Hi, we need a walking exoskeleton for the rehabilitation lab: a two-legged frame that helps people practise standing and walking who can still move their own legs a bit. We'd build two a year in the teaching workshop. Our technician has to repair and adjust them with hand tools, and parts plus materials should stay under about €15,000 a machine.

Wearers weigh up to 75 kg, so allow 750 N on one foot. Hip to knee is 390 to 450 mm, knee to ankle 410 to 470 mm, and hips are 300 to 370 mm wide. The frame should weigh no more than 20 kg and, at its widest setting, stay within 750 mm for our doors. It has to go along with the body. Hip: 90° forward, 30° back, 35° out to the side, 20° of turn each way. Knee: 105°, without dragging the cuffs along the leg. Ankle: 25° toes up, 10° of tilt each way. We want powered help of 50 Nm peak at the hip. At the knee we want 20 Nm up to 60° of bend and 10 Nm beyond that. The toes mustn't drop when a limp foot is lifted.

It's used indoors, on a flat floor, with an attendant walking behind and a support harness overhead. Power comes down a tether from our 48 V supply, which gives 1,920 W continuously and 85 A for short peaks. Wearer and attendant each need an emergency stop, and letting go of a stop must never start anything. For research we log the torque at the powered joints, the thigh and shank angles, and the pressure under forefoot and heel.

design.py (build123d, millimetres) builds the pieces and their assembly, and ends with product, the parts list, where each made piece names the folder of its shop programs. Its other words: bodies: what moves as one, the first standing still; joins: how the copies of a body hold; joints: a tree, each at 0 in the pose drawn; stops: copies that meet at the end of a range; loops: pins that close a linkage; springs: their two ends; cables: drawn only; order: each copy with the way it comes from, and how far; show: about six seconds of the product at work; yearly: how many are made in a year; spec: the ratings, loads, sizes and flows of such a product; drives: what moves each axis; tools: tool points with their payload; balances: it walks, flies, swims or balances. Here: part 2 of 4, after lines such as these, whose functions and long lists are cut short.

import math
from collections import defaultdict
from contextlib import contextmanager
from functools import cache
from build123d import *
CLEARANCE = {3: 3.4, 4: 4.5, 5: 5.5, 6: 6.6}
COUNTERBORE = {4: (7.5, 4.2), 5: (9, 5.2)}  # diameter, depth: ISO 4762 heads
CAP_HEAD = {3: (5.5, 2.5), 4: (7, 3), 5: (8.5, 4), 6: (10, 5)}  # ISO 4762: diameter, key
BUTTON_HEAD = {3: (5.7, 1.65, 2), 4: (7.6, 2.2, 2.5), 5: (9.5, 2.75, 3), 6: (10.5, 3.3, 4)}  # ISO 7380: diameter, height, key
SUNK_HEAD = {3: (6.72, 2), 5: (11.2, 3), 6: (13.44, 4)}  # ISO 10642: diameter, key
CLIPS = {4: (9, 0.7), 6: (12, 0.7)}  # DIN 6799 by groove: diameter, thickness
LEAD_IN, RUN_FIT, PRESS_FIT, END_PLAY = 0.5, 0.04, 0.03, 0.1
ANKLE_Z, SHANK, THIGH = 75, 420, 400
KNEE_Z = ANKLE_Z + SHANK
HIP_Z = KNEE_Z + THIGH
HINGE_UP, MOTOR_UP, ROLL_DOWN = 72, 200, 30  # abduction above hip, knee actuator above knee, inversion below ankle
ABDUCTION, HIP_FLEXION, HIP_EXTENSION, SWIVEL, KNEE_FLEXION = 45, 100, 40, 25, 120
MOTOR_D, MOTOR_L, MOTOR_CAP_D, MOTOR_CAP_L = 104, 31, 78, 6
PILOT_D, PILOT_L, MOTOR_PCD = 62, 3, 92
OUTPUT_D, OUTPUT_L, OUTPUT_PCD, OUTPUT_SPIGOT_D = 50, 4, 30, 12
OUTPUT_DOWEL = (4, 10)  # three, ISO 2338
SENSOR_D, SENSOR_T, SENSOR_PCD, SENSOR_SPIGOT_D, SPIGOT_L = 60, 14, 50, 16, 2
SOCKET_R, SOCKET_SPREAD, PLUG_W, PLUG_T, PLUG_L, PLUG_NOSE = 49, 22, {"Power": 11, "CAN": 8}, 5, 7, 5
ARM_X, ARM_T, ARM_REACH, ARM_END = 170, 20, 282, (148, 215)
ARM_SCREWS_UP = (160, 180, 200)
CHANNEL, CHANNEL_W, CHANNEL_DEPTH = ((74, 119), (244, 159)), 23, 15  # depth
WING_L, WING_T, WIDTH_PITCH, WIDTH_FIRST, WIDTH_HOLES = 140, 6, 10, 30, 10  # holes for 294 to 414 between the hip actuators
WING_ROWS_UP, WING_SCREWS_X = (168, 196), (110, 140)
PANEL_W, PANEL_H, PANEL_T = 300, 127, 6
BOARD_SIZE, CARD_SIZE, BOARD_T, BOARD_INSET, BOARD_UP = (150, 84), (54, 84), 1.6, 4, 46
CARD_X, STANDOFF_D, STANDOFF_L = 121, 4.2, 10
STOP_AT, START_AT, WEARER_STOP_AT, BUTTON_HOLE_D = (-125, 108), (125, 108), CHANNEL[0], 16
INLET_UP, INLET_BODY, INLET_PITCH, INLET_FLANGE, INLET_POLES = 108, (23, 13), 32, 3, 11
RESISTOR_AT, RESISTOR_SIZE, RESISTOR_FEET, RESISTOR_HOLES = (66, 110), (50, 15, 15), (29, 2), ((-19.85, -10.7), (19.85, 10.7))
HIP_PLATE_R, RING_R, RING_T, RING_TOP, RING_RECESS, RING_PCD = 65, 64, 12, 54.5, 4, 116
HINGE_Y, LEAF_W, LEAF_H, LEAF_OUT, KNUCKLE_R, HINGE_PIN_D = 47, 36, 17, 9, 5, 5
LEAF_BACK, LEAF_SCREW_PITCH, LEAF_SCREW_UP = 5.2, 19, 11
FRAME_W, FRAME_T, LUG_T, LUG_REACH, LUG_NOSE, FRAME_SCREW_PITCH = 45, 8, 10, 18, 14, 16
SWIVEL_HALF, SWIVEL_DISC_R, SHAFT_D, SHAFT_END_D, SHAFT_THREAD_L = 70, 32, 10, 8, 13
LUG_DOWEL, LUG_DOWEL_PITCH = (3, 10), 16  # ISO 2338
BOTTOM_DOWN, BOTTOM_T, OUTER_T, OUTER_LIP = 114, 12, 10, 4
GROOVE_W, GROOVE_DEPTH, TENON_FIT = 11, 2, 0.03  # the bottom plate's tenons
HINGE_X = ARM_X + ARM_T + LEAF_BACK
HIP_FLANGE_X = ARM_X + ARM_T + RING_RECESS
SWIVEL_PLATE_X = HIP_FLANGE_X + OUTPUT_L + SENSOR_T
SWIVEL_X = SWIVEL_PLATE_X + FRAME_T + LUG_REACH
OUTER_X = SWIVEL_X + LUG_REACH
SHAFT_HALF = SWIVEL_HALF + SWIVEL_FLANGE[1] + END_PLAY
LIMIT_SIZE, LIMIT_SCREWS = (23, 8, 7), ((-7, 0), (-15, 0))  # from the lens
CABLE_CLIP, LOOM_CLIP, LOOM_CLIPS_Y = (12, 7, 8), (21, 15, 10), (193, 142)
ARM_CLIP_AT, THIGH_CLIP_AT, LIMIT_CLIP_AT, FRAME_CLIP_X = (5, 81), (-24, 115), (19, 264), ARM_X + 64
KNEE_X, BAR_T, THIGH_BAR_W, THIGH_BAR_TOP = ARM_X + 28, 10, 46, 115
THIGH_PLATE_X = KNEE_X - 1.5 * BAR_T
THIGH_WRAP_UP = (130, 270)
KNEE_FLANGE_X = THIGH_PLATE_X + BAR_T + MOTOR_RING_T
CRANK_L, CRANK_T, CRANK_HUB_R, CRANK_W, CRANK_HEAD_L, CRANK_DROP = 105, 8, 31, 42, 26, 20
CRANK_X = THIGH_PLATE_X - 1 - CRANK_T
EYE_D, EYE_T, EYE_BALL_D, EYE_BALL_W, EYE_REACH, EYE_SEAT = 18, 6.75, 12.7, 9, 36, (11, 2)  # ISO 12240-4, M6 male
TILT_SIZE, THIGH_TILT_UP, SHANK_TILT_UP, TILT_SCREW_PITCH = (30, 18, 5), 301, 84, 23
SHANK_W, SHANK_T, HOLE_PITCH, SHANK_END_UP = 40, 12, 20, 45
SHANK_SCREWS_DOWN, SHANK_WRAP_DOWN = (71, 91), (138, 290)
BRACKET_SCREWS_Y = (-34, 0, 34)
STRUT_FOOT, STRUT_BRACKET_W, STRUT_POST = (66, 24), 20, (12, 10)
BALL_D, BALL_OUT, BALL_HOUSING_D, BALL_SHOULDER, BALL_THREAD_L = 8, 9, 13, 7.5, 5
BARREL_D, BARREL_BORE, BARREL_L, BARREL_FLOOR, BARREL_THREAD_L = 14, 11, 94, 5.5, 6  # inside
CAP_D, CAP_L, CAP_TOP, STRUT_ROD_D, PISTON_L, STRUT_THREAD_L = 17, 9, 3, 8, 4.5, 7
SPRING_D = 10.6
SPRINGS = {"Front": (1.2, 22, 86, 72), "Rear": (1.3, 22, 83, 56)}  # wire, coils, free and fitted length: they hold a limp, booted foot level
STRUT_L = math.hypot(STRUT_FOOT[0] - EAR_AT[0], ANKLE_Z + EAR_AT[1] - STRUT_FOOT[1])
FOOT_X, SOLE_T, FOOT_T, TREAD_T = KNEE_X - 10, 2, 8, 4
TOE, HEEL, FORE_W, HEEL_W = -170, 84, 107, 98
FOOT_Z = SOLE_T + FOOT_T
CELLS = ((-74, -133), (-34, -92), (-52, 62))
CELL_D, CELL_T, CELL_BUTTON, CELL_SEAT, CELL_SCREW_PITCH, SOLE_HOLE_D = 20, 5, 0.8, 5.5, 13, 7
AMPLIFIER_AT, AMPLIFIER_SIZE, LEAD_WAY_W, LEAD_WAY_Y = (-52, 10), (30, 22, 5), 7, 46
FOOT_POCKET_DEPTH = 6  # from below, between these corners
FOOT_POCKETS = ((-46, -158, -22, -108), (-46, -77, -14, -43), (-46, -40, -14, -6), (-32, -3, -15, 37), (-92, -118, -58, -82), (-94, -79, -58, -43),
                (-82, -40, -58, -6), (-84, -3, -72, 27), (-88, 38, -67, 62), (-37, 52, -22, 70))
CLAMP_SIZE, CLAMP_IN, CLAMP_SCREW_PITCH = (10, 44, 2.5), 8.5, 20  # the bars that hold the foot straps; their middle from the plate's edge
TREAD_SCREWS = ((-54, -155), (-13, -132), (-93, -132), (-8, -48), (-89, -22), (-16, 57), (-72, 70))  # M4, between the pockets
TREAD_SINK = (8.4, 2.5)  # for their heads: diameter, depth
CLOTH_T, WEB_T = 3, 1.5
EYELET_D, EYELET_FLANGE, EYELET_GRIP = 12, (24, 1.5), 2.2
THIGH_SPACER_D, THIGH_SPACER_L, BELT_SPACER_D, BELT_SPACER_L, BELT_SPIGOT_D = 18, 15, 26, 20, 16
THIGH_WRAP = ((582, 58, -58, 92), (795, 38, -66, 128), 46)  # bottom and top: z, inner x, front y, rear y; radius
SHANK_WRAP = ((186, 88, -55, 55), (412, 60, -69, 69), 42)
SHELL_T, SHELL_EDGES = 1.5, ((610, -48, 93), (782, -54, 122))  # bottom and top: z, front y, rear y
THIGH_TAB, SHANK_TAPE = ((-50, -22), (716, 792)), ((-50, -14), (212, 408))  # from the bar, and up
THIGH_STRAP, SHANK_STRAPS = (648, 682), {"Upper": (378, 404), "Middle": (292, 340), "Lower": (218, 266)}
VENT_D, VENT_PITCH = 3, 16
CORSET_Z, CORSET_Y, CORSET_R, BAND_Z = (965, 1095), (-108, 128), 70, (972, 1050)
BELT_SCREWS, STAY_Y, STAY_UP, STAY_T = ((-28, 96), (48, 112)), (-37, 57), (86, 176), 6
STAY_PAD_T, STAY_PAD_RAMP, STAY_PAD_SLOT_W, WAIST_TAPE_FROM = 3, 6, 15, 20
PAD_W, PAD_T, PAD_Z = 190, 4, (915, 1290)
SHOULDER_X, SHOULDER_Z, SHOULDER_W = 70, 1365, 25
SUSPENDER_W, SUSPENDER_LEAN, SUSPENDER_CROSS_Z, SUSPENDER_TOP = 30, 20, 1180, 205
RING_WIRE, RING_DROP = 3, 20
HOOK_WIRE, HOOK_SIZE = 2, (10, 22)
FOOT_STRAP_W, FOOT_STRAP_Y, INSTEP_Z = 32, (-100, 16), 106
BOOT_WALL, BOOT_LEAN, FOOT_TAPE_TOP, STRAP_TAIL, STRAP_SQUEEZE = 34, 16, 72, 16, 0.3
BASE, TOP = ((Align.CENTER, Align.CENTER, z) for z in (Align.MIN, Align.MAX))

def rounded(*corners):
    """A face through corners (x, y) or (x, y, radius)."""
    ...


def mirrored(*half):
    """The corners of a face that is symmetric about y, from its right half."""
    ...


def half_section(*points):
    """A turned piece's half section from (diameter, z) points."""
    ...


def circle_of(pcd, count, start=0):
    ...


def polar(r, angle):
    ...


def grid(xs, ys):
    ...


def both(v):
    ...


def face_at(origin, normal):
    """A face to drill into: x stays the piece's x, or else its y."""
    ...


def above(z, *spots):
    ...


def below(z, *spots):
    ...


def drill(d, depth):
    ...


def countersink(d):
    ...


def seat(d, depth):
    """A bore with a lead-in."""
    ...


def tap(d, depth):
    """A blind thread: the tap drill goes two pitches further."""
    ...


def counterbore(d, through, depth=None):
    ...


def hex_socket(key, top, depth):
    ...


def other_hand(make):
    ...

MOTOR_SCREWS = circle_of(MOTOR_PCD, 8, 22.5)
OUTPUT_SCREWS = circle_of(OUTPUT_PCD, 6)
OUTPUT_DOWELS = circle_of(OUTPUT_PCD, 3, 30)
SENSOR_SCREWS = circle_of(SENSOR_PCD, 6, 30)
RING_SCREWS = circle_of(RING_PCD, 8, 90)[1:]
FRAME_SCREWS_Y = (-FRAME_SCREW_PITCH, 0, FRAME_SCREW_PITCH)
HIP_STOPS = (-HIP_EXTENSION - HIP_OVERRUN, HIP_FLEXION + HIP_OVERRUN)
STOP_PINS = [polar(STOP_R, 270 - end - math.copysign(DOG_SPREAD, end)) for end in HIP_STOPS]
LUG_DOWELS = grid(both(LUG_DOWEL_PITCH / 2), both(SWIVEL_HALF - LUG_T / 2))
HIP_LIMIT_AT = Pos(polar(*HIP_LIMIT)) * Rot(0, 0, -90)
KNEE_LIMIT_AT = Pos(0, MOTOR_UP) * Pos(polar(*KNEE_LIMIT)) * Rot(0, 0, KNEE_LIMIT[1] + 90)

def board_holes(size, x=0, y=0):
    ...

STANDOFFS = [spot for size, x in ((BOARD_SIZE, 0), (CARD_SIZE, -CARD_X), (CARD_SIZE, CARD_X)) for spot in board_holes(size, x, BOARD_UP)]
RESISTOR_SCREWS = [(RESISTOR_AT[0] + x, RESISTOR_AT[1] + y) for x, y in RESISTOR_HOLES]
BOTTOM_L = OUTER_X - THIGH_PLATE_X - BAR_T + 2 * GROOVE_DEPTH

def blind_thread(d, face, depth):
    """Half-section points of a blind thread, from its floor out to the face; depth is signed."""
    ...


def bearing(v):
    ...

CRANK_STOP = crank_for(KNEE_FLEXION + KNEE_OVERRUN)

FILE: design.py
def strut_rod(which):
    """Piston and rod in one; the piston's face is z = 0."""
    piston, d = BARREL_BORE - 2 * RUN_FIT, STRUT_ROD_D - 1.5 * RUN_FIT
    top = STRUT_L - 2 * BALL_SHOULDER - BARREL_FLOOR - SPRINGS[which][3]
    with BuildPart() as rod:
        revolve(half_section((0, 0), (piston - 0.6, 0), (piston, 0.3), (piston, PISTON_L), (d, PISTON_L), (d, top - 0.3), (d - 0.6, top),
                             *blind_thread(5, top, -STRUT_THREAD_L)[::-1]), Axis.Z)
    return rod.part


def make_front_strut_rod():
    return strut_rod("Front")


def make_rear_strut_rod():
    return strut_rod("Rear")


def strut_spring(which):
    wire, _, _, fitted = SPRINGS[which]
    return washer(SPRING_D - 2 * wire, SPRING_D, fitted)


def make_front_strut_spring():
    return strut_spring("Front")


def make_rear_strut_spring():
    return strut_spring("Rear")


# ---------------------------------------------------------------- foot

def footprint(inset=0, outer=0):
    """The left foot's outline."""
    heel_corner = STRUT_FOOT[0] + STRUT_BRACKET_W / 2
    return rounded((-outer, TOE + inset, 50 - outer), (-outer, heel_corner - inset, 2), (-20, heel_corner - inset, 10), (-32, HEEL - inset, 25),
                   (inset - HEEL_W, HEEL - inset, 44 - inset), (inset - HEEL_W, -40, 60), (inset - FORE_W, -70, 60), (inset - FORE_W, TOE + inset, 52 - inset))


CELL_SCREWS = [(x + dx, y) for x, y in CELLS for dx in both(CELL_SCREW_PITCH / 2)]
OUTER_EDGE_SCREWS_Y = [*BRACKET_SCREWS_Y, *[y + dy for y in both(STRUT_FOOT[0]) for dy in both(STRUT_BRACKET_W / 4)]]


STRAP_ENDS = ((0, FOOT_STRAP_Y[0], -1), (0, FOOT_STRAP_Y[1], -1), (-FORE_W, FOOT_STRAP_Y[0], 1), (-HEEL_W, FOOT_STRAP_Y[1], 1))  # the plate's edge, y, the way in
CLAMPS = [(x + way * CLAMP_IN, y) for x, y, way in STRAP_ENDS]
CLAMP_SCREWS = [(x, y + dy) for x, y in CLAMPS for dy in both(CLAMP_SCREW_PITCH / 2)]


def make_left_foot_plate():
    """The wearer stands on it. Seats for the load cells and their amplifier, and ways for their leads, are sunk into its top"""
    spine = AMPLIFIER_AT[0]
    ways = [((spine, CELLS[0][1]), CELLS[2]), ((spine, LEAD_WAY_Y), (LEAD_WAY_W, LEAD_WAY_Y)), *[((spine, y), (x, y)) for x, y in CELLS[:2]]]
    with BuildPart() as plate:
        extrude(footprint(), FOOT_T)
        with BuildSketch(Plane.XY.offset(FOOT_T)):
            with Locations(*CELLS):
                Circle(CELL_D / 2 + 1)
            with Locations(AMPLIFIER_AT):
                RectangleRounded(AMPLIFIER_SIZE[0] + 3, AMPLIFIER_SIZE[1] + 3, 3.5)
            for start, end in ways:
                SlotCenterPoint((Vector(start) + Vector(end)) / 2, end, LEAD_WAY_W)
        extrude(amount=-CELL_SEAT, mode=Mode.SUBTRACT)
        with BuildSketch():
            for x0, y0, x1, y1 in FOOT_POCKETS:
                with Locations((x0, y0)):
                    RectangleRounded(x1 - x0, y1 - y0, 4.5, align=Align.MIN)
        extrude(amount=FOOT_POCKET_DEPTH, mode=Mode.SUBTRACT)
        with below(0, *CELL_SCREWS):
            drill(CLEARANCE[3], FOOT_T)
            countersink(SUNK_HEAD[3][0])
        with above(FOOT_T, *CLAMP_SCREWS):
            drill(3, FOOT_T)
        with above(FOOT_T, *TREAD_SCREWS):
            drill(4, FOOT_T)
        with Locations(*[face_at((0, y, FOOT_T / 2), (1, 0, 0)) for y in OUTER_EDGE_SCREWS_Y]):
            tap(4, 9)
    return plate.part


def make_right_foot_plate():
    return other_hand(make_left_foot_plate)


def make_left_tread():
    """A rubber mat on the foot plate. The load cells' buttons stand 0.3 mm into it, and read the pressure under toe, ball and heel."""
    with BuildPart() as tread:
        with BuildSketch():
            add(footprint(1, 1))
            with Locations(*[(x, y) for x, y, _ in STRAP_ENDS]):
                RectangleRounded(2 * (STRAP_TAIL + 1), CLAMP_SIZE[1] + 4, 2, mode=Mode.SUBTRACT)
        extrude(amount=TREAD_T)
        with above(TREAD_T, *TREAD_SCREWS):
            drill(CLEARANCE[4], TREAD_T)
            drill(*TREAD_SINK)
    return tread.part


def make_strap_clamp():
    """Squeezes a foot strap's end on to the plate; the strap turns up round its edge."""
    with BuildPart() as clamp:
        with BuildSketch():
            RectangleRounded(*CLAMP_SIZE[:2], 2)
        extrude(amount=CLAMP_SIZE[2])
        with above(CLAMP_SIZE[2], *grid([0], both(CLAMP_SCREW_PITCH / 2))):
            drill(CLEARANCE[3], CLAMP_SIZE[2])
            countersink(SUNK_HEAD[3][0])
    return clamp.part


def make_right_tread():
    return other_hand(make_left_tread)


def make_sole():
    """The load cells' screws are reached through its holes."""
    with BuildPart() as sole:
        extrude(footprint(), SOLE_T / 2, both=True)
        with above(SOLE_T / 2, *CELL_SCREWS):
            drill(SOLE_HOLE_D, SOLE_T)
    return sole.part


# ---------------------------------------------------------------- wraps, corset and straps

def slab(low, high):
    return Pos(0, 0, low) * Solid.make_box(2000, 2000, high - low, Plane((-1000, -1000, 0)))


def trimmed(faces, keep):
    return [piece for face in faces for found in [face & keep] if found for piece in found.faces()]


def cloth(faces, keep, thickness):
    """Cloth that lies on these faces, as far as they lie inside keep; its edges are square to it."""
    return Solid.thicken(Shell(trimmed(faces, keep)), thickness)


def limb(sizes, outer, proud=0):
    """The outside of a wrap round a tapering limb; x = 0 lies on the wrap's outboard side, whose distance from the middle is outer."""
    (z0, x0, front0, rear0), (z1, x1, front1, rear1), radius = sizes
    with BuildPart() as form:
        with BuildSketch(Plane.XZ):
            Polygon((proud, z0), (proud, z1), (x1 - outer, z1), (x0 - outer, z0), align=None)
        extrude(amount=200, both=True)
        with BuildSketch(Plane.YZ):
            Polygon((front0, z0), (rear0, z0), (rear1, z1), (front1, z1), align=None)
        extrude(amount=200, both=True, mode=Mode.INTERSECT)
        fillet(form.edges().filter_by(lambda e: abs(e.tangent_at().Z) > 0.5), radius)
    return form.faces().filter_by(lambda f: abs(f.normal_at().Z) < 0.5)


def opening(x0, x1, y, width):
    """A strip to leave out, where cloth opens or passes a bar."""
    return Solid.make_box(x1 - x0, width, 2000, Plane((x0, y - width / 2, 0)))


def over(sizes, outer, layer):
    """The faces of a layer that lies so far outside a wrap."""
    *ends, radius = sizes
    return limb((*[(z, x - layer, front - layer, rear + layer) for z, x, front, rear in ends], radius + layer), outer, layer)


def patch(xs, zs):
    """A window on the front of a wrap."""
    return slab(*zs) & opening(*xs, -100, 200)


THIGH_WRAP_X = THIGH_PLATE_X - THIGH_SPACER_L - SHELL_T
SHANK_WRAP_X = KNEE_X - SHANK_T


@cache
def make_left_thigh_wrap():
    """Vented padded cloth; its top edge falls toward the crotch."""
    (low, *_), (high, inner, *_), _ = THIGH_WRAP
    inner -= THIGH_WRAP_X
    skin = limb(THIGH_WRAP, THIGH_WRAP_X)
    with BuildPart() as keep:
        extrude(Plane.XZ * rounded((10, low + 1), (10, high - 1), (inner + 38, high - 1, 60), (inner - 10, high - 70), (inner - 10, low + 1)), 200, both=True)
        add(opening(-200, -60, 4, 14), mode=Mode.SUBTRACT)
    with BuildPart() as wrap:
        add(cloth(skin, keep.part, -CLOTH_T))
        with Locations(*[face_at((0, 0, KNEE_Z + up), (1, 0, 0)) for up in THIGH_WRAP_UP]):
            drill(EYELET_D + 0.4, CLOTH_T)
        heights = [z for z in range(low + 12, high - 24, VENT_PITCH) if not THIGH_STRAP[0] - 5 < z < THIGH_STRAP[1] + 5]
        rays = [Axis((-72, -12, z), (*polar(1, angle + 7 * (k % 2)), 0)) for k, z in enumerate(heights) for angle in range(214, 284, 14)]
        hits = [max(Shell(skin).find_intersection_points(ray), key=lambda hit: hit[0].dot(ray.direction)) for ray in rays]
        with Locations(*[Plane(spot + normal, z_dir=normal) for spot, normal in hits if keep.part.is_inside(spot + Vector(-4, 0, 7))]):
            drill(VENT_D, CLOTH_T + 2)
    return wrap.part


def make_right_thigh_wrap():
    return other_hand(make_left_thigh_wrap)


def make_left_thigh_shell():
    """Rolled sheet, bonded to the wrap: it spreads the drive's force over the thigh and keeps the cloth off the crank."""
    (low, front0, rear0), (high, front1, rear1) = SHELL_EDGES
    with BuildPart() as keep:
        extrude(Plane.YZ * rounded((front0, low, 16), (rear0, low, 16), (rear1, high, 16), (front1, high, 16)), 44, both=True)
    with BuildPart() as shell:
        add(cloth(limb(THIGH_WRAP, THIGH_WRAP_X), keep.part, SHELL_T))
        with Locations(*[face_at((SHELL_T, 0, KNEE_Z + up), (1, 0, 0)) for up in THIGH_WRAP_UP]):
            drill(CLEARANCE[5], SHELL_T)
    return shell.part


def make_right_thigh_shell():
    return other_hand(make_left_thigh_shell)


def make_left_thigh_tab():
    """Webbing on the wrap's front, for the suspender's hook."""
    with BuildPart() as tab:
        add(cloth(limb(THIGH_WRAP, THIGH_WRAP_X), patch(*THIGH_TAB), WEB_T))
    return tab.part


def make_right_thigh_tab():
    return other_hand(make_left_thigh_tab)


def make_left_thigh_strap():
    """Double-sided hook and loop: right round shell and wrap, and in front over its own beginning."""
    (z0, x0, front0, rear0), (z1, x1, front1, rear1), radius = THIGH_WRAP
    lap = SHELL_T + WEB_T + LOOP_GAP
    outer_turn = ((z0, x0 - SHELL_T, front0 - lap, rear0), (z1, x1 - SHELL_T, front1 - lap, rear1), radius + lap)
    band, inner_front = slab(*THIGH_STRAP), opening(-200, -64, -100, 200)
    first = trimmed(over(THIGH_WRAP, THIGH_WRAP_X, SHELL_T), band - inner_front)
    second = trimmed(limb(outer_turn, THIGH_WRAP_X, lap), band & opening(-200, -8, -100, 200))
    with BuildPart() as strap:
        add(Solid.thicken(Shell(first + second), WEB_T))
    return strap.part


def make_right_thigh_strap():
    return other_hand(make_left_thigh_strap)


def make_shank_wrap():
    (low, *_), (high, *_), _ = SHANK_WRAP
    with BuildPart() as keep:
        extrude(Plane.XZ * rounded((10, low + 1), (10, high - 1), (-130, high - 1), (-130, low + 50), (-76, low + 1, 40)), 200, both=True)
        add(opening(-200, -60, 0, 18), mode=Mode.SUBTRACT)
    with BuildPart() as wrap:
        add(cloth(limb(SHANK_WRAP, SHANK_WRAP_X), keep.part, -CLOTH_T))
        with Locations(*[face_at((0, 0, KNEE_Z - down), (1, 0, 0)) for down in SHANK_WRAP_DOWN]):
            drill(EYELET_D + 0.4, CLOTH_T)
    return wrap.part


def make_left_shank_tape():
    """Hook tape down the wrap. Each leg has both hands, one in front and one behind."""
    with BuildPart() as tape:
        add(cloth(limb(SHANK_WRAP, SHANK_WRAP_X), patch(*SHANK_TAPE), WEB_T))
    return tape.part


def make_right_shank_tape():
    return other_hand(make_left_shank_tape)


def shank_strap(which):
    """From the rear tape, where it is stitched, round the wrap's opening to the front tape."""
    with BuildPart() as strap:
        add(cloth(over(SHANK_WRAP, SHANK_WRAP_X, WEB_T), slab(*SHANK_STRAPS[which]) - opening(SHANK_TAPE[0][1] - 2, 10, 0, 400), WEB_T))
    return strap.part


def make_upper_shank_strap():
    return shank_strap("Upper")


def make_middle_shank_strap():
    return shank_strap("Middle")


def make_lower_shank_strap():
    return shank_strap("Lower")


CORSET_X = ARM_X - BELT_SPACER_L


def trunk(layer=0):
    with BuildPart() as form:
        with BuildSketch(Plane.XY.offset(CORSET_Z[0] - 1)):
            with Locations((0, sum(CORSET_Y) / 2)):
                RectangleRounded(2 * (CORSET_X + layer), CORSET_Y[1] - CORSET_Y[0] + 2 * layer, CORSET_R + layer)
        extrude(amount=CORSET_Z[1] - CORSET_Z[0] + 2)
    return form.faces().filter_by(lambda f: abs(f.normal_at().Z) < 0.5)


def make_corset():
    with BuildPart() as corset:
        add(cloth(trunk(), slab(*CORSET_Z) - opening(-2, 2, CORSET_Y[0], 20), -CLOTH_T))
        with Locations(*[face_at((s * CORSET_X, y, HIP_Z + up), (s, 0, 0)) for y, up in BELT_SCREWS for s in both(1)]):
            drill(BELT_SPIGOT_D + 0.4, CLOTH_T)
    return corset.part


def make_waist_tape():
    """Hook tape on each side of the corset's opening; z = 0 is its middle."""
    with BuildPart() as tape:
        add(Pos(0, 0, -sum(BAND_Z) / 2) * cloth(trunk(), slab(*BAND_Z) & opening(WAIST_TAPE_FROM, 200, -140, 200), WEB_T))
    return tape.part


def make_waist_band():
    """The flap that closes the corset: stitched to the right tape, and pressed on to the left."""
    with BuildPart() as band:
        add(cloth(trunk(WEB_T), slab(*BAND_Z) - opening(-200, 200, 60, 200), WEB_T))
    return band.part


def make_back_pad():
    with BuildPart() as pad:
        with BuildSketch():
            RectangleRounded(PAD_W, PAD_Z[1] - PAD_Z[0], 30, align=(Align.CENTER, Align.MIN))
        extrude(amount=PAD_T)
    return pad.part


def ribbon(width, *corners, thickness=WEB_T):
    """Webbing through corners (x, y) or (x, y, radius), width across z; it lies to the left of that line."""
    line, radii = [Vector(corner[:2]) for corner in corners], [corner[2] for corner in corners[1:-1]]
    lefts = [(b - a).normalized().rotate(Axis.Z, 90) for a, b in zip(line, line[1:])]
    face = [point + (a + b) * (thickness / (1 + a.dot(b))) for point, a, b in zip(line, lefts[:1] + lefts, lefts + lefts[-1:])]
    with BuildPart() as strap:
        with BuildSketch():
            with BuildLine():
                FilletPolyline(*line, radius=radii)
                FilletPolyline(*face, radius=[r - math.copysign(thickness, a.cross(b).Z) for r, a, b in zip(radii, lefts, lefts[1:])])
                Line(line[0], face[0])
                Line(line[-1], face[-1])
            make_face()
        extrude(amount=width / 2, both=True)
    return strap.part


def make_shoulder_strap():
    """Sewn to the back pad; over the shoulder and down the front of the corset."""
    front, back = CORSET_Y[0] - 2 * WEB_T, CORSET_Y[1] - WEB_T
    return ribbon(SHOULDER_W, (front, CORSET_Z[0] - 30), (front, SHOULDER_Z - 195, 200), (-52, SHOULDER_Z, 60), (56, SHOULDER_Z, 60),
                  (back, PAD_Z[1] - 10, 40), (back, PAD_Z[1] - 70))


SUSPENDER_ENDS = ((-80, -356), (124, -368))
LOOP_W, LOOP_L, LOOP_GAP = RING_WIRE + 0.05, 22, 0.1


def make_suspender():
    """Hangs a thigh wrap from the opposite shoulder, front and rear; each end folds round a ring. y runs along its lean, from where the two cross."""
    front, back = CORSET_Y[0] + 18, CORSET_Y[1] - WEB_T
    (x0, y0), (x1, y1) = SUSPENDER_ENDS
    fold = RING_WIRE / 2

    def tail(x, y, way):
        return [(x + way * LOOP_GAP, y + LOOP_L), (x + way * LOOP_GAP, y + 14, 4), (x + way * LOOP_W, y + 6, 4), (x + way * LOOP_W, y, fold), (x, y, fold)]

    return ribbon(SUSPENDER_W, *tail(x0, y0, 1), (x0, y0 + 30, 100), (front, -240, 100), (front, SUSPENDER_TOP - 115, 150),
                  (-56, SUSPENDER_TOP, 60), (66, SUSPENDER_TOP, 60), (back, SUSPENDER_TOP - 85, 60), (back, -60, 40), (back - 20, -100, 40),
                  (back - 20, -260, 100), (x1, y1 + 30, 60), *tail(x1, y1, -1)[::-1])


STRAP_Z = FOOT_Z + WEB_T - STRAP_SQUEEZE


def boot(inner, lift=0):
    """The faces that a foot strap lies on: in over the plate's edges, up the boot's sides and across the instep."""
    outer, top, lean = -WEB_T, INSTEP_Z + lift, math.tan(math.radians(BOOT_LEAN))
    shift = (top - BOOT_WALL) * lean
    with BuildPart() as form:
        extrude(Plane.XZ * rounded((inner, STRAP_Z, WEB_T), (outer, STRAP_Z, WEB_T), (outer, BOOT_WALL, 30), (outer - shift, top, 30 + lift),
                                   (inner + shift, top, 30 + lift), (inner, BOOT_WALL, 30)), 200, both=True)
    return form.faces().filter_by(lambda f: abs(f.normal_at().Y) < 0.5)


def strap_tail(x, y, way):
    """A window on the end that lies under a clamp."""
    return slab(0, STRAP_Z + 4) & opening(*sorted((x - way, x + way * STRAP_TAIL)), y, CLAMP_SIZE[1])


def clamp_holes(x, y):
    with above(STRAP_Z, *[(x, y + dy) for dy in both(CLAMP_SCREW_PITCH / 2)]):
        drill(CLEARANCE[3], WEB_T)


def foot_strap(fast, free, lift):
    """Webbing from its clamp at the plate's outer edge, aslant over the instep, on to the hook tape at the inner edge."""
    (x0, y0, way), (x1, y1, _) = fast, free
    slant = Plane((x0, y0, STRAP_Z + 4), z_dir=((y0 - y1) / (x1 - x0), 1, 0.2))
    with BuildPart() as keep:
        with Locations(slant):
            Box(600, 600, FOOT_STRAP_W)
        add(slab(-300, STRAP_Z + 4), mode=Mode.SUBTRACT)
        add(strap_tail(*fast))
    with BuildPart() as strap:
        add(cloth(boot(x1, lift), keep.part, WEB_T))
        clamp_holes(x0 + way * CLAMP_IN, y0)
    return strap.part


def make_left_under_strap():
    return foot_strap(STRAP_ENDS[0], STRAP_ENDS[3], 0)


def make_left_over_strap():
    return foot_strap(STRAP_ENDS[1], STRAP_ENDS[2], WEB_T + 0.3)


def make_foot_tape():
    """Hook tape that stands up from its clamp beside the boot; x = 0 is the plate's inner edge."""
    lean = math.tan(math.radians(BOOT_LEAN))
    with BuildPart() as tape:
        add(ribbon(CLAMP_SIZE[1], (STRAP_TAIL, STRAP_Z), (WEB_T, STRAP_Z, WEB_T), (WEB_T, BOOT_WALL - WEB_T * math.tan(math.radians(BOOT_LEAN / 2)), 30 - WEB_T),
                   (WEB_T / math.cos(math.radians(BOOT_LEAN)) + (FOOT_TAPE_TOP - BOOT_WALL) * lean, FOOT_TAPE_TOP)), rotation=(90, 0, 0))
        clamp_holes(CLAMP_IN, 0)
    return tape.part


def make_right_under_strap():
    return other_hand(make_left_under_strap)


def make_right_over_strap():
    return other_hand(make_left_over_strap)


def make_thigh_spacer():
    return washer(CLEARANCE[5], THIGH_SPACER_D, THIGH_SPACER_L)


def make_belt_spacer():
    """Its spigot passes through the corset, so that the screw clamps metal only."""
    with BuildPart() as spacer:
        revolve(half_section((CLEARANCE[6], -CLOTH_T), (BELT_SPIGOT_D, -CLOTH_T), (BELT_SPIGOT_D, 0), (BELT_SPIGOT_D + 4, 0),
                             (BELT_SPACER_D, BELT_SPACER_L - 4), (BELT_SPACER_D, BELT_SPACER_L), (CLEARANCE[6], BELT_SPACER_L)), Axis.Z)
    return spacer.part


def make_eyelet():
    """Squeezes a wrap under its flange and bottoms on what lies behind it; the screw's head lies flush toward the wearer."""
    d, thickness = EYELET_FLANGE
    with BuildPart() as eyelet:
        revolve(half_section((CLEARANCE[5], -EYELET_GRIP), (EYELET_D, -EYELET_GRIP), (EYELET_D, 0), (d, 0), (d, thickness - 0.8),
                             (d - 1.6, thickness), (CLEARANCE[5], thickness)), Axis.Z)
        with above(thickness, (0, 0)):
            countersink(SUNK_HEAD[5][0])
    return eyelet.part


def make_left_belt_stay():
    """Inside the corset; it spreads the hip's reaction over the wearer's flank. z = 0 faces the wearer."""
    (front, rear), (low, high) = STAY_Y, STAY_UP
    with BuildPart() as stay:
        with BuildSketch():
            add(rounded((front, low, 8), (rear, low, 8), (rear, high, 16), (front, high, 16)))
            add(rounded((front + 18, low + 12, 8), (rear - 18, low + 12, 8), (rear - 12, high - 12, 8), (front + 12, high - 12, 8)), mode=Mode.SUBTRACT)
        extrude(amount=STAY_T)
        with below(0, *BELT_SCREWS):
            drill(CLEARANCE[6], STAY_T)
            countersink(SUNK_HEAD[6][0])
    return stay.part


def make_right_belt_stay():
    return other_hand(make_left_belt_stay)


def make_stay_pad():
    """Spacer fabric over a belt stay, stitched to the corset above and below it: the stay lies in a padded pocket, and its screws are reached through the notches.
    x = 0 lies on the corset, and z = 0 in the middle."""
    (low, high), (bottom, top) = (STAY_UP[0] - 1.5, STAY_UP[1] + 1.5), (z - HIP_Z for z in CORSET_Z)
    (y0, up0), (y1, up1) = BELT_SCREWS
    with BuildPart() as pad:
        add(ribbon(STAY_Y[1] - STAY_Y[0] + 2, (0, bottom), (0, low - STAY_PAD_RAMP, 2 * STAY_PAD_T), (-STAY_T, low, STAY_PAD_T), (-STAY_T, high, STAY_PAD_T),
                   (0, high + STAY_PAD_RAMP, 2 * STAY_PAD_T), (0, top), thickness=STAY_PAD_T))
        with BuildSketch(Plane.ZY):
            with Locations(*grid(both((y1 - y0) / 2 + 5), [(up0 + up1) / 2])):
                RectangleRounded(STAY_PAD_SLOT_W + 10, up1 - up0 + STAY_PAD_SLOT_W, 7)
        extrude(amount=STAY_T + STAY_PAD_T, mode=Mode.SUBTRACT)
    return pad.part


# ---------------------------------------------------------------- bought parts

def washer(bore, d, thickness):
    with BuildPart() as part:
        with BuildSketch():
            Circle(d / 2)
            Circle(bore / 2, mode=Mode.SUBTRACT)
        extrude(amount=thickness)
    return part.part


def screw(standard, d, length):
    tip = [(d, 0.12 * d - length), (0.76 * d, -length), (0, -length)]
    if standard == "ISO4762":
        (head, key), top = CAP_HEAD[d], d
        outline = [(0.9 * head, d), (head, 0.9 * d), (head, 0), (d, 0)]
    elif standard == "ISO7380":
        head, top, key = BUTTON_HEAD[d]
        outline = [(0.5 * head, top), (0.9 * head, 0.4 * top), (head, 0.15 * top), (head, 0), (d, 0)]
    else:
        (head, key), top = SUNK_HEAD[d], 0
        outline = [(head, 0), (d, (d - head) / 2)]
    with BuildPart() as part:
        revolve(half_section((0, top), *outline, *tip), Axis.Z)
        add(hex_socket(key, top, key / 2), mode=Mode.SUBTRACT)
    return part.part


def nut(d, key, height, collar=0):
    with BuildPart() as part:
        with BuildSketch():
            RegularPolygon(key / 2, 6, major_radius=False)
        extrude(amount=height)
        if collar:
            Cylinder(0.45 * key, height + collar, align=BASE)
        Hole(d / 2)
    return part.part


def clip(neck):
    d, thickness = CLIPS[neck]
    with BuildPart() as part:
        with BuildSketch():
            Circle(d / 2)
            Circle(neck / 2, mode=Mode.SUBTRACT)
            Rectangle(d, 0.85 * neck, align=(Align.MIN, Align.CENTER), mode=Mode.SUBTRACT)
        extrude(amount=thickness)
    return part.part


def cable_clip(width, height, length):
    """It sticks on at z = 0; the leads run along x."""
    with BuildPart() as part:
        with BuildSketch(Plane.YZ):
            with Locations((0, height / 2)):
                RectangleRounded(width, height, 1.5)
                RectangleRounded(width - 2, height - 2, 0.5, mode=Mode.SUBTRACT)
        extrude(amount=length / 2, both=True)
    return part.part


def make_strap_ring():
    """Its straight bar lies along z."""
    half = SUSPENDER_W / 2 + RING_WIRE + 1
    with BuildPart() as ring:
        path = (Plane.ZY * rounded((half, 0, 3), (-half, 0, 3), (-half, -10, 4), (0, -RING_DROP, 6), (half, -10, 4))).wire()
        with BuildSketch(Plane(path @ 0, z_dir=path % 0)):
            Circle(RING_WIRE / 2)
        sweep(path=path)
    return ring.part


def make_snap_hook():
    """Its upper bow lies on the origin; it hangs along -y."""
    width, length = HOOK_SIZE
    with BuildPart() as hook:
        with BuildSketch(mode=Mode.PRIVATE) as loop:
            with Locations((0, -length / 2)):
                SlotOverall(length, width, rotation=90)
        path = loop.sketch.wire()
        with BuildSketch(Plane(path @ 0, z_dir=path % 0)):
            Circle(HOOK_WIRE / 2)
        sweep(path=path)
    return hook.part


def make_dowel(d, length):
    with BuildPart() as dowel:
        Cylinder(d / 2, length, align=BASE)
        chamfer(dowel.edges().filter_by(GeomType.CIRCLE), d / 10)
    return dowel.part


def make_actuator_case():
    """Flange at z = 0; a power socket between two CAN sockets on the rear shoulder."""
    back = -MOTOR_L - MOTOR_CAP_L
    pilot = PILOT_D - RUN_FIT
    with BuildPart() as case:
        revolve(half_section((0, back), (MOTOR_CAP_D - 2, back), (MOTOR_CAP_D, back + 1), (MOTOR_CAP_D, -MOTOR_L), (MOTOR_D - 4, -MOTOR_L),
                             (MOTOR_D, 2 - MOTOR_L), (MOTOR_D, 0), (pilot, 0), (pilot, PILOT_L - LEAD_IN), (pilot - 1, PILOT_L),
                             (OUTPUT_D + 0.1, PILOT_L), (OUTPUT_D + 0.1, -10), (0, -10)), Axis.Z)
        with above(0, *MOTOR_SCREWS):
            drill(4, 11)
        with below(back, *circle_of(MOTOR_CAP_D - 10, 8, 22.5)):
            drill(4, 1)
        for which, kind in ((-1, "CAN"), (0, "Power"), (1, "CAN")):
            with Locations(socket_mouth(which)):
                Box(PLUG_W[kind], PLUG_T, 11, align=TOP)
                add(plug_nose(kind), mode=Mode.SUBTRACT)
    return case.part


def socket_mouth(which):
    return Rot(0, 0, which * SOCKET_SPREAD) * Plane((0, SOCKET_R, -MOTOR_L - PLUG_T / 2), (1, 0, 0), (0, 1, 0)).location


def plug_nose(kind, tight=0):
    """Two cut corners key it."""
    x, y = (PLUG_W[kind] + tight) / 2 - 1, (PLUG_T + tight) / 2 - 0.8
    return extrude(rounded(*mirrored((x, -y), (x, y - 1), (x - 1, y))), PLUG_NOSE, (0, 0, -1), mode=Mode.PRIVATE)


def plug(kind):
    with BuildPart() as part:
        Box(PLUG_W[kind], PLUG_T, PLUG_L, align=BASE)
        chamfer(part.edges().group_by(Axis.Z)[-1], 0.8)
        add(plug_nose(kind, PRESS_FIT))
    return part.part


def make_supply_socket():
    """XT90E-M; the panel's face is z = 0."""
    with BuildPart() as socket:
        with BuildSketch():
            RectangleRounded(INLET_PITCH + 9, 18, 3)
        extrude(amount=INLET_FLANGE)
        with BuildSketch():
            RectangleRounded(*INLET_BODY, 2)
        extrude(amount=-PANEL_T - 6)
        with BuildSketch(Plane.XY.offset(INLET_FLANGE)):
            add(rounded((-9.5, -4.5), (7, -4.5), (9.5, -2), (9.5, 2), (7, 4.5), (-9.5, 4.5)))
            with Locations(*grid(both(INLET_POLES / 2), [0])):
                Circle(2.25, mode=Mode.SUBTRACT)
        extrude(amount=-8, mode=Mode.SUBTRACT)
        with above(INLET_FLANGE, *grid(both(INLET_PITCH / 2), [0])):
            drill(3.2, INLET_FLANGE)
    return socket.part


def make_actuator_output():
    with BuildPart() as output:
        with Locations((0, 0, -10)):
            Cylinder(OUTPUT_D / 2, 10 + OUTPUT_L, align=BASE)
            Cylinder((OUTPUT_SPIGOT_D - RUN_FIT) / 2, 10 + OUTPUT_L + SPIGOT_L, align=BASE)
        with above(OUTPUT_L, *OUTPUT_SCREWS):
            drill(5, 10)
        with above(OUTPUT_L, *OUTPUT_DOWELS):
            drill(OUTPUT_DOWEL[0], OUTPUT_DOWEL[1] / 2)
    return output.part


def make_torque_sensor():
    """A flange cell: the hub is dowelled and screwed to the actuator, the rim to the link; its lead leaves through the spigot."""
    with BuildPart() as sensor:
        Cylinder(SENSOR_D / 2, SENSOR_T, align=BASE)
        Cylinder((SENSOR_SPIGOT_D - RUN_FIT) / 2, SENSOR_T + SPIGOT_L, align=BASE)
        with below(0, (0, 0)):
            seat(OUTPUT_SPIGOT_D, SPIGOT_L + 0.5)
        with below(0, *OUTPUT_DOWELS):
            seat(OUTPUT_DOWEL[0], OUTPUT_DOWEL[1] / 2 + 0.5)
        with above(SENSOR_T, *OUTPUT_SCREWS):
            counterbore(5, SENSOR_T)
        with above(SENSOR_T, *SENSOR_SCREWS):
            drill(5, 11)
    return sensor.part


def limit_switch(lens):
    """lens: the face that it looks from. Its slots set the trip by 1 mm each way."""
    length, width, height = LIMIT_SIZE
    with BuildPart() as switch:
        with BuildSketch():
            with Locations((3 - length / 2, 0)):
                RectangleRounded(length, width, 1)
            with Locations(*LIMIT_SCREWS):
                SlotCenterToCenter(2, 3.2, mode=Mode.SUBTRACT)
        extrude(amount=height / 2, both=True)
        with Locations(face_at((0, lens[1] * width / 2, lens[2] * height / 2), lens)):
            drill(3, 0.3)
    return switch.part


def make_angle_sensor():
    with BuildPart() as sensor:
        Box(*TILT_SIZE, align=BASE)
        with above(TILT_SIZE[2], *grid(both(TILT_SCREW_PITCH / 2), [0])):
            drill(3.2, TILT_SIZE[2])
            drill(6, 2)
    return sensor.part


def make_load_cell():
    with BuildPart() as cell:
        Cylinder(CELL_D / 2, CELL_T, align=BASE)
        Cylinder(6, CELL_T + CELL_BUTTON, align=BASE)
        with below(0, *grid(both(CELL_SCREW_PITCH / 2), [0])):
            drill(3, 4.2)
    return cell.part


def make_cell_amplifier():
    with BuildPart() as amplifier:
        Box(*AMPLIFIER_SIZE, align=BASE)
    return amplifier.part


def make_card():
    """A bought card: its processor, sockets along both sides, and the host's socket at the lower edge."""
    with BuildPart() as card:
        Box(*CARD_SIZE, BOARD_T, align=BASE)
        with Locations((0, 0, BOARD_T)):
            Box(16, 16, 1.5, align=BASE)
            with Locations(*grid(both(CARD_SIZE[0] / 2 - 5), (-22, 0, 22))):
                Box(8, 14, 6, align=BASE)
            with Locations((0, -CARD_SIZE[1] / 2 + 8)):
                Box(16, 16, 9, align=BASE)
        with above(BOARD_T, *board_holes(CARD_SIZE)):
            drill(3.2, BOARD_T)
    return card.part


BUTTON_BODY = ((BUTTON_HOLE_D, 0), (BUTTON_HOLE_D, -PANEL_T - 6), (13, -PANEL_T - 6), (13, -PANEL_T - 18), (0, -PANEL_T - 18))


def make_stop_button():
    """For a 16 mm panel hole (IEC 60947-5-5); the panel's face is z = 0."""
    with BuildPart() as button:
        revolve(half_section((0, 18), (22, 18), (29, 14), (29, 10), (15, 10), (15, 3), (20, 3), (20, 0), *BUTTON_BODY), Axis.Z)
    return button.part


def make_start_button():
    with BuildPart() as button:
        revolve(half_section((0, 6), (14, 6), (14, 5), (18, 5), (18, 0), *BUTTON_BODY), Axis.Z)
    return button.part


def make_brake_resistor():
    """Wire-wound, in a ribbed aluminium case with two feet; it stands on z = 0."""
    (length, width, height), (feet_w, feet_t) = RESISTOR_SIZE, RESISTOR_FEET
    with BuildPart() as resistor:
        Box(length, feet_w, feet_t, align=BASE)
        Box(length, width, height, align=BASE)
        with Locations(*[(0, y, height) for y in (-4, 0, 4)]):
            Box(length, 1.5, 1.5, align=TOP, mode=Mode.SUBTRACT)
        with Locations(face_at((0, 0, height / 2), (1, 0, 0))):
            Cylinder(1.25, length + 20)
        with above(feet_t, *RESISTOR_HOLES):
            drill(3.2, feet_t)
    return resistor.part


def make_rod_eye():
    with BuildPart() as eye:
        Cylinder(EYE_D / 2, EYE_T)
        with Locations(face_at((0, 0, 0), (1, 0, 0))):
            Cylinder(3, EYE_REACH, align=BASE)
        Sphere(EYE_BALL_D / 2 + 0.02, mode=Mode.SUBTRACT)
    return eye.part


def make_eye_ball():
    with BuildPart() as ball:
        Sphere(EYE_BALL_D / 2)
        Box(EYE_D, EYE_D, EYE_BALL_W, mode=Mode.INTERSECT)
        Hole(3)
    return ball.part


def make_ball_stud():
    with BuildPart() as stud:
        revolve(half_section((0, 0), (3.6, 0), (3.6, 2.5 - BALL_OUT), (0, 2.5 - BALL_OUT)), Axis.Z)
        Sphere(BALL_D / 2)
        with BuildSketch(Plane.XY.offset(-BALL_OUT)):
            RegularPolygon(3.5, 6, major_radius=False)
        extrude(amount=2.5)
        with Locations((0, 0, -BALL_OUT)):
            Cylinder(2.5, BAR_T, align=TOP)
    return stud.part


def make_ball_socket():
    with BuildPart() as socket:
        Sphere(BALL_HOUSING_D / 2)
        with Locations(face_at((0, 0, 0), (1, 0, 0))):
            Cylinder(4, BALL_SHOULDER, align=BASE)
            Cylinder(2.5, BALL_SHOULDER + BALL_THREAD_L, align=BASE)
        with Locations((0, 0, -2)):
            Cylinder(5.5, 5, align=TOP, mode=Mode.SUBTRACT)
        Sphere(BALL_D / 2 + 0.03, mode=Mode.SUBTRACT)
    return socket.part

# ---------------------------------------------------------------- where each copy goes, in the order of assembly
# Every screw, stud, socket and cap without a locknut is set with medium threadlocker; pins and bushes are greased.
# The locknuts draw up against narrow shoulders: 6 Nm on the swivel shaft, 2.5 Nm on the kneecap's pins.

places, bodies, joins, order = defaultdict(list), defaultdict(list), [], []
joints, stops, loops, springs, drives, cables, bends = [], [], [], [], [], [], []
benches = [order]
OUT, IN, REAR, FRONT, UP, DOWN = (1, 0, 0), (-1, 0, 0), (0, 1, 0), (0, -1, 0), (0, 0, 1), (0, 0, -1)
FLIP = Rot(0, 180, 0)


def side(x, y=0, z=0, turn=0):
    """The place of a piece that is drawn as seen from outboard."""
    return Pos(x, y, z) * Plane.YZ.location * Rot(0, 0, turn)


def on(place, z, spots):
    """Places on a face of a placed piece that looks along its z."""
    return [place * Pos(*spot, z) for spot in spots]


def under(place, z, spots):
    return [spot * FLIP for spot in on(place, z, spots)]


def along(place, axis):
    return tuple((place * Pos(axis)).position - place.position)


class Fitter:
    """Puts copies on one side of the robot: hand 1 is the left, and -1 its mirror image."""

    def __init__(self, hand):
        self.hand, self.word = hand, "left" if hand > 0 else "right"

    def point(self, x, y, z):
        return [round(v, 4) for v in (self.hand * x, y, z)]

    def body(self, name):
        return name if name == "waist" else f"{self.word} {name}"

    def place(self, place, even):
        """A piece serves both sides if it is symmetric along one of its own axes, even."""
        if self.hand > 0:
            return place
        x_dir, z_dir = (Vector(self.point(*along(place, axis))) for axis in ((1, 0, 0), (0, 0, 1)))
        return Plane(self.point(*place.position), -x_dir if even == "x" else x_dir, -z_dir if even == "z" else z_dir).location

    def put(self, name, body, spots, way=None, travel=40, even="x", join=None, same_step=False, **how):
        """Adds copies and their step; they come along their own z unless way says otherwise. Returns the first one's name."""
        name, spots = name.replace("*", self.word.title()), spots if isinstance(spots, list) else [spots]
        copies = [f"{name}-{len(places[name]) + k + 1}" for k in range(len(spots))]
        places[name] += [self.place(spot, even) for spot in spots]
        bodies[self.body(body)] += copies
        joins.extend([copy, *join] for copy in copies if join)
        if same_step:
            benches[-1][-1]["put"] += copies
        else:
            benches[-1].append({"put": copies, **(how or {"from": self.point(*(way or along(spots[0], (0, 0, 1)))), "travel": travel})})
        return copies[0]

    def screws(self, name, body, spots):
        return self.put(name, body, spots, travel=int(name.rpartition("x")[2]) + 2)

    @contextmanager
    def aside(self, name, way, travel):
        """What is put within is built on the bench, then fitted as one."""
        benches.append([])
        yield
        steps = benches.pop()
        benches[-1] += [{"group": self.body(name), "steps": steps}, {"put": ["@" + self.body(name)], "from": self.point(*way), "travel": travel}]

    def joint(self, name, parent, child, at, axis, kind="hinge", **more):
        """Both sides' joints count the same way: out, forward, bent."""
        axis = self.point(*axis) if kind != "hinge" else [self.hand * v for v in self.point(*axis)]
        joints.append({"name": self.body(name), "type": kind, "on": self.body(parent), "moves": self.body(child), "at": self.point(*at), "axis": axis, **more})

    def stop(self, name, at, *between):
        stops.append({"joint": self.body(name), "at": at, "between": between})

    def loop(self, first, second, at, **more):
        loops.append({"between": [self.body(first), self.body(second)], "at": self.point(*at), "axis": OUT, **more})

    def drive(self, name, case, output):
        drives.append({"joint": self.body(name), "by": [case, output], "rated": 24, "peak": 50, "speed": 960, "brake": False})

    def plugs(self, body, case, place, *sockets):
        for which in sockets:
            self.put("CAN plug" if which else "Power plug", body, place * socket_mouth(which), travel=PLUG_NOSE + 2, join=(case, "press"))

    def clipped_pin(self, name, body, head, grip, neck, turn=0):
        self.put(name, body, head, travel=grip + 6)
        clip_at = head * Pos(0, 0, -grip - END_PLAY - 0.75) * Rot(0, 0, turn)
        self.put(f"Clip {neck}", body, clip_at, along(clip_at, (-1, 0, 0)), 12, even="y")

    def cable(self, d, finish, *route):
        """route: (body, x, y, z) along its way."""
        spots = [Vector(self.point(*spot)) for _, *spot in route]
        ways = [(b - a).normalized() for a, b in zip(spots[:1] + spots[:-1], spots[1:] + spots[-1:])]
        cables.append({"d": d, "finish": finish, "through": [[self.body(body), list(spot), list(way)] for (body, *_), spot, way in zip(route, spots, ways)]})


LEFT, RIGHT = Fitter(1), Fitter(-1)
PANEL = Plane((0, ARM_REACH, HIP_Z + ARM_END[0]), x_dir=OUT, z_dir=FRONT).location


def fit_panel(f):
    panel = f.put("Power panel", "waist", PANEL)
    f.put("Standoff", "waist", on(PANEL, 0, STANDOFFS), REAR, 14, join=(panel, "press"))
    for name, x in (("Power board", 0), ("Motion card", -CARD_X), ("Acquisition card", CARD_X)):
        f.put(name, "waist", on(PANEL, STANDOFF_L, [(x, BOARD_UP)]))
    f.screws("Button screw M3x6", "waist", on(PANEL, STANDOFF_L + BOARD_T, STANDOFFS))
    # These two face the attendant, who walks behind.
    f.put("Stop button", "waist", under(PANEL, 0, [STOP_AT]))
    f.put("Start button", "waist", under(PANEL, 0, [START_AT]))
    f.put("Stop button nut", "waist", on(PANEL, PANEL_T, [STOP_AT, START_AT]))
    f.put("Brake resistor", "waist", on(PANEL, PANEL_T, [RESISTOR_AT]))
    f.screws("Button screw M3x8", "waist", on(PANEL, PANEL_T + RESISTOR_FEET[1], RESISTOR_SCREWS))
    f.put("Supply socket", "waist", under(PANEL, 0, [(0, INLET_UP)]))
    f.screws("Button screw M3x8", "waist", under(PANEL, -INLET_FLANGE, grid(both(INLET_PITCH / 2), [INLET_UP])))


def in_channel(y):
    """The height of the channel's middle."""
    (y0, z0), (y1, z1) = CHANNEL
    return HIP_Z + z0 + (z1 - z0) * (y - y0) / (y1 - y0)


def fit_waist(f):
    slide = Plane((ARM_X + ARM_T / 2, ARM_REACH + WING_T / 2, HIP_Z), x_dir=OUT, z_dir=FRONT).location
    f.put("Waist slide", "waist", slide, REAR, even="z")
    f.screws("Cap screw M5x12", "waist", under(slide, -WING_T / 2, grid([x - ARM_X - ARM_T / 2 for x in WING_SCREWS_X], WING_ROWS_UP)))
    arm = f.put("* waist arm", "waist", side(ARM_X + ARM_T / 2, 0, HIP_Z), FRONT)
    f.screws("Cap screw M5x16", "waist", under(slide, -WING_T / 2, grid([0], ARM_SCREWS_UP)))
    slope = bearing(Vector(CHANNEL[1]) - Vector(CHANNEL[0]))
    f.put("Loom clip", "waist", [side(ARM_X + CHANNEL_DEPTH, y, in_channel(y), slope) * FLIP for y in LOOM_CLIPS_Y], join=(arm, "glue"), travel=18)
    f.put("Cable clip", "waist", side(ARM_X, ARM_CLIP_AT[0], HIP_Z + ARM_CLIP_AT[1]) * FLIP, join=(arm, "glue"))
    if f is RIGHT:
        f.put("Stop button", "waist", on(side(ARM_X, 0, HIP_Z), ARM_T, [WEARER_STOP_AT]))
        f.put("Stop button nut", "waist", under(side(ARM_X, 0, HIP_Z), CHANNEL_DEPTH, [WEARER_STOP_AT]))


def fit_torque_sensor(f, body, flange):
    sensor = flange * Pos(0, 0, OUTPUT_L)
    f.put("Dowel 4x10", body, on(sensor, -OUTPUT_DOWEL[1] / 2, OUTPUT_DOWELS), travel=8)
    f.put("Torque sensor", body, sensor)
    f.screws("Cap screw M5x16", body, on(sensor, SENSOR_T - COUNTERBORE[5][1], OUTPUT_SCREWS))


def fit_hip(f):
    hinges = [side(HINGE_X, y, HIP_Z + HINGE_UP) for y in both(HINGE_Y)]
    ring, flange, swivel_plate = (side(x, 0, HIP_Z) for x in (ARM_X + ARM_T, HIP_FLANGE_X, SWIVEL_PLATE_X))
    leaf_seat = LEAF_OUT - COUNTERBORE[5][1]

    def leaves(body, turn):
        spots = [hinge * Rot(0, 0, turn) for hinge in hinges]
        leaf = f.put("Hinge leaf", body, spots)
        f.screws("Cap screw M5x16", body, [s for spot in spots for s in on(spot, leaf_seat, grid(both(LEAF_SCREW_PITCH / 2), [-LEAF_SCREW_UP]))])
        return leaf

    def lug_at(up, outer):
        """Lugs point at the opposite plate; each one's z looks away from the hip axis."""
        place = Pos(SWIVEL_X, 0, HIP_Z + up) * Rot(0, 0, 90 if outer else -90)
        return place if up > 0 else place * FLIP

    upper_leaf = leaves("waist", 180)
    with f.aside("hip unit", DOWN, 40):
        hip_ring = f.put("Hip ring", "hip", ring)
        stop_pins = [f.put("Stop pin", "hip", spot, travel=RING_T + 2, join=(hip_ring, "press")) for spot in on(ring, 0, STOP_PINS)]
        case = f.put("Actuator case", "hip", flange * Rot(0, 0, -45), IN, 45)
        output = f.put("Actuator output", "swivel", flange, same_step=True)
        f.screws("Cap screw M4x10", "hip", on(ring, RING_T - COUNTERBORE[4][1], MOTOR_SCREWS))
        plate = f.put("Hip plate", "hip", side(ARM_X, 0, HIP_Z), IN, 45)
        f.screws("Cap screw M4x16", "hip", on(ring, RING_T - COUNTERBORE[4][1], RING_SCREWS))
        lower_leaf = leaves("hip", 0)
        # The swivel plate's edges pass over it.
        switch = ring * HIP_LIMIT_AT * Pos(0, 0, RING_T + LIMIT_SIZE[2] / 2)
        f.put("Limit switch", "hip", switch, even="y")
        f.screws("Button screw M3x12", "hip", on(switch, LIMIT_SIZE[2] / 2, LIMIT_SCREWS))
        fit_torque_sensor(f, "swivel", flange)
        with f.aside("swivel bracket", OUT, 20):
            dog = f.put("Swivel plate", "swivel", swivel_plate)
            f.put("Dowel 3x10", "swivel", on(swivel_plate, FRAME_T - LUG_DOWEL[1] / 2, LUG_DOWELS), travel=8, join=(dog, "press"))
            for up in both(SWIVEL_HALF - LUG_T):
                inner_lug = f.put("Inner lug", "swivel", lug_at(up, False), OUT)
                f.put("Swivel bush", "swivel", lug_at(up, False) * Pos(0, 0, LUG_T), travel=14, join=(inner_lug, "press"))
            f.screws("Cap screw M4x10", "swivel", under(swivel_plate, COUNTERBORE[4][1], grid(FRAME_SCREWS_Y, both(SWIVEL_HALF - LUG_T / 2))))
        f.screws("Cap screw M5x16", "swivel", on(swivel_plate, FRAME_T, SENSOR_SCREWS))
    for way in both(1):
        head = Plane((HINGE_X, way * (HINGE_Y + LEAF_W / 2), HIP_Z + HINGE_UP), x_dir=DOWN, z_dir=(0, way, 0)).location
        f.clipped_pin("Hinge pin", "waist", head, LEAF_W, 4)

    f.put("Swivel shaft", "thigh", Pos(SWIVEL_X, 0, HIP_Z), travel=180)
    for up in both(SHAFT_HALF):
        f.put("Outer lug", "thigh", lug_at(up, True), travel=26)
        f.put("Washer M8", "thigh", lug_at(up, True) * Pos(0, 0, LUG_T), travel=16)
        f.put("Locknut M8", "thigh", lug_at(up, True) * Pos(0, 0, LUG_T + 1.6), travel=14)
    outer = side(OUTER_X, 0, HIP_Z)
    outer_plate = f.put("Outer plate", "thigh", outer)
    f.screws("Cap screw M4x12", "thigh", on(outer, OUTER_T - COUNTERBORE[4][1], grid(FRAME_SCREWS_Y, both(SHAFT_HALF + LUG_T / 2))))
    bottom = f.put("Bottom plate", "thigh", Pos(OUTER_X + GROOVE_DEPTH - BOTTOM_L / 2, 0, HIP_Z - BOTTOM_DOWN) * Rot(0, 0, 90), IN, 10)
    f.screws("Button screw M6x20", "thigh", on(outer, OUTER_T, grid(FRAME_SCREWS_Y, [-BOTTOM_DOWN])))

    f.put("Cable clip", "thigh", Plane((FRAME_CLIP_X, FRAME_W / 2, HIP_Z - BOTTOM_DOWN), UP, REAR).location, even="y", join=(bottom, "glue"))
    f.plugs("hip", case, flange * Rot(0, 0, -45), -1, 0, 1)
    f.joint("hip abduction", "waist", "hip", (HINGE_X, 0, HIP_Z + HINGE_UP), FRONT, range=[0, ABDUCTION], lifted=True, holds_by="load")
    f.stop("hip abduction", 0, plate, f"{f.word.title()} waist arm-1")
    f.stop("hip abduction", ABDUCTION, lower_leaf, upper_leaf)
    # Moved alone, hip or knee would press the toes into the floor: the foot is lifted first.
    f.joint("hip flexion", "hip", "swivel", (HIP_FLANGE_X, 0, HIP_Z), IN, range=HIP_STOPS, lifted=True)
    f.drive("hip flexion", case, output)
    for end, pin in zip(HIP_STOPS, stop_pins):
        f.stop("hip flexion", end, dog, pin)
    f.joint("hip rotation", "swivel", "thigh", (SWIVEL_X, 0, HIP_Z), UP, range=both(SWIVEL), holds_by="load")
    for end in both(SWIVEL):
        f.stop("hip rotation", end, inner_lug, outer_plate)


def knee_point(pivot):
    return KNEE_X, pivot[0], KNEE_Z + pivot[1]


def fit_angle_sensor(f, body, place):
    f.put("Angle sensor", body, place)
    f.screws("Button screw M3x8", body, on(place, TILT_SIZE[2] - 2, grid(both(TILT_SCREW_PITCH / 2), [0])))


def fit_thigh(f):
    plate, motor_z = side(THIGH_PLATE_X, 0, KNEE_Z), KNEE_Z + MOTOR_UP
    with f.aside("thigh drive", FRONT, 110):
        thigh_plate = f.put("Thigh plate", "thigh", plate)
        f.put("Motor ring", "thigh", side(THIGH_PLATE_X + BAR_T, 0, motor_z))
        case = f.put("Actuator case", "thigh", side(KNEE_FLANGE_X, 0, motor_z, -45) * FLIP, OUT)
        flange = side(KNEE_FLANGE_X, 0, motor_z, -CRANK_DROP) * FLIP
        output = f.put("Actuator output", "crank", flange, same_step=True)
        f.screws("Cap screw M4x30", "thigh", under(side(THIGH_PLATE_X, 0, motor_z), COUNTERBORE[4][1], MOTOR_SCREWS))
        fit_torque_sensor(f, "crank", flange)
        crank = side(CRANK_X, 0, motor_z, -CRANK_DROP)
        f.put("Crank", "crank", crank, IN, even="y")
        f.screws("Cap screw M5x20", "crank", under(crank, COUNTERBORE[5][1], SENSOR_SCREWS))
        switch = plate * KNEE_LIMIT_AT * Pos(0, 0, -LIMIT_SIZE[2] / 2)
        f.put("Side limit switch", "thigh", switch, IN, even="z")
        f.screws("Button screw M3x12", "thigh", under(switch, -LIMIT_SIZE[2] / 2, LIMIT_SCREWS))
        f.put("Cable clip", "thigh", [plate * Pos(*spot) * Rot(0, 0, 90) * FLIP for spot in (THIGH_CLIP_AT, LIMIT_CLIP_AT)], join=(thigh_plate, "glue"))
        fit_angle_sensor(f, "thigh", under(plate, 0, [(0, THIGH_TILT_UP)])[0])
    f.screws("Cap screw M6x20", "thigh", under(plate, 0, grid(FRAME_SCREWS_Y, [THIGH - BOTTOM_DOWN])))
    f.plugs("thigh", case, side(KNEE_FLANGE_X, 0, motor_z, -45) * FLIP, -1, 0)
    # The driven joint is the crank: its 58 degrees bend the knee 120, with 26 Nm peak up to 60 degrees and 12 Nm at the end.
    f.joint("knee", "thigh", "crank", (KNEE_X, 0, motor_z), OUT, range=[0, CRANK_STOP], lifted=True)
    f.drive("knee", case, output)
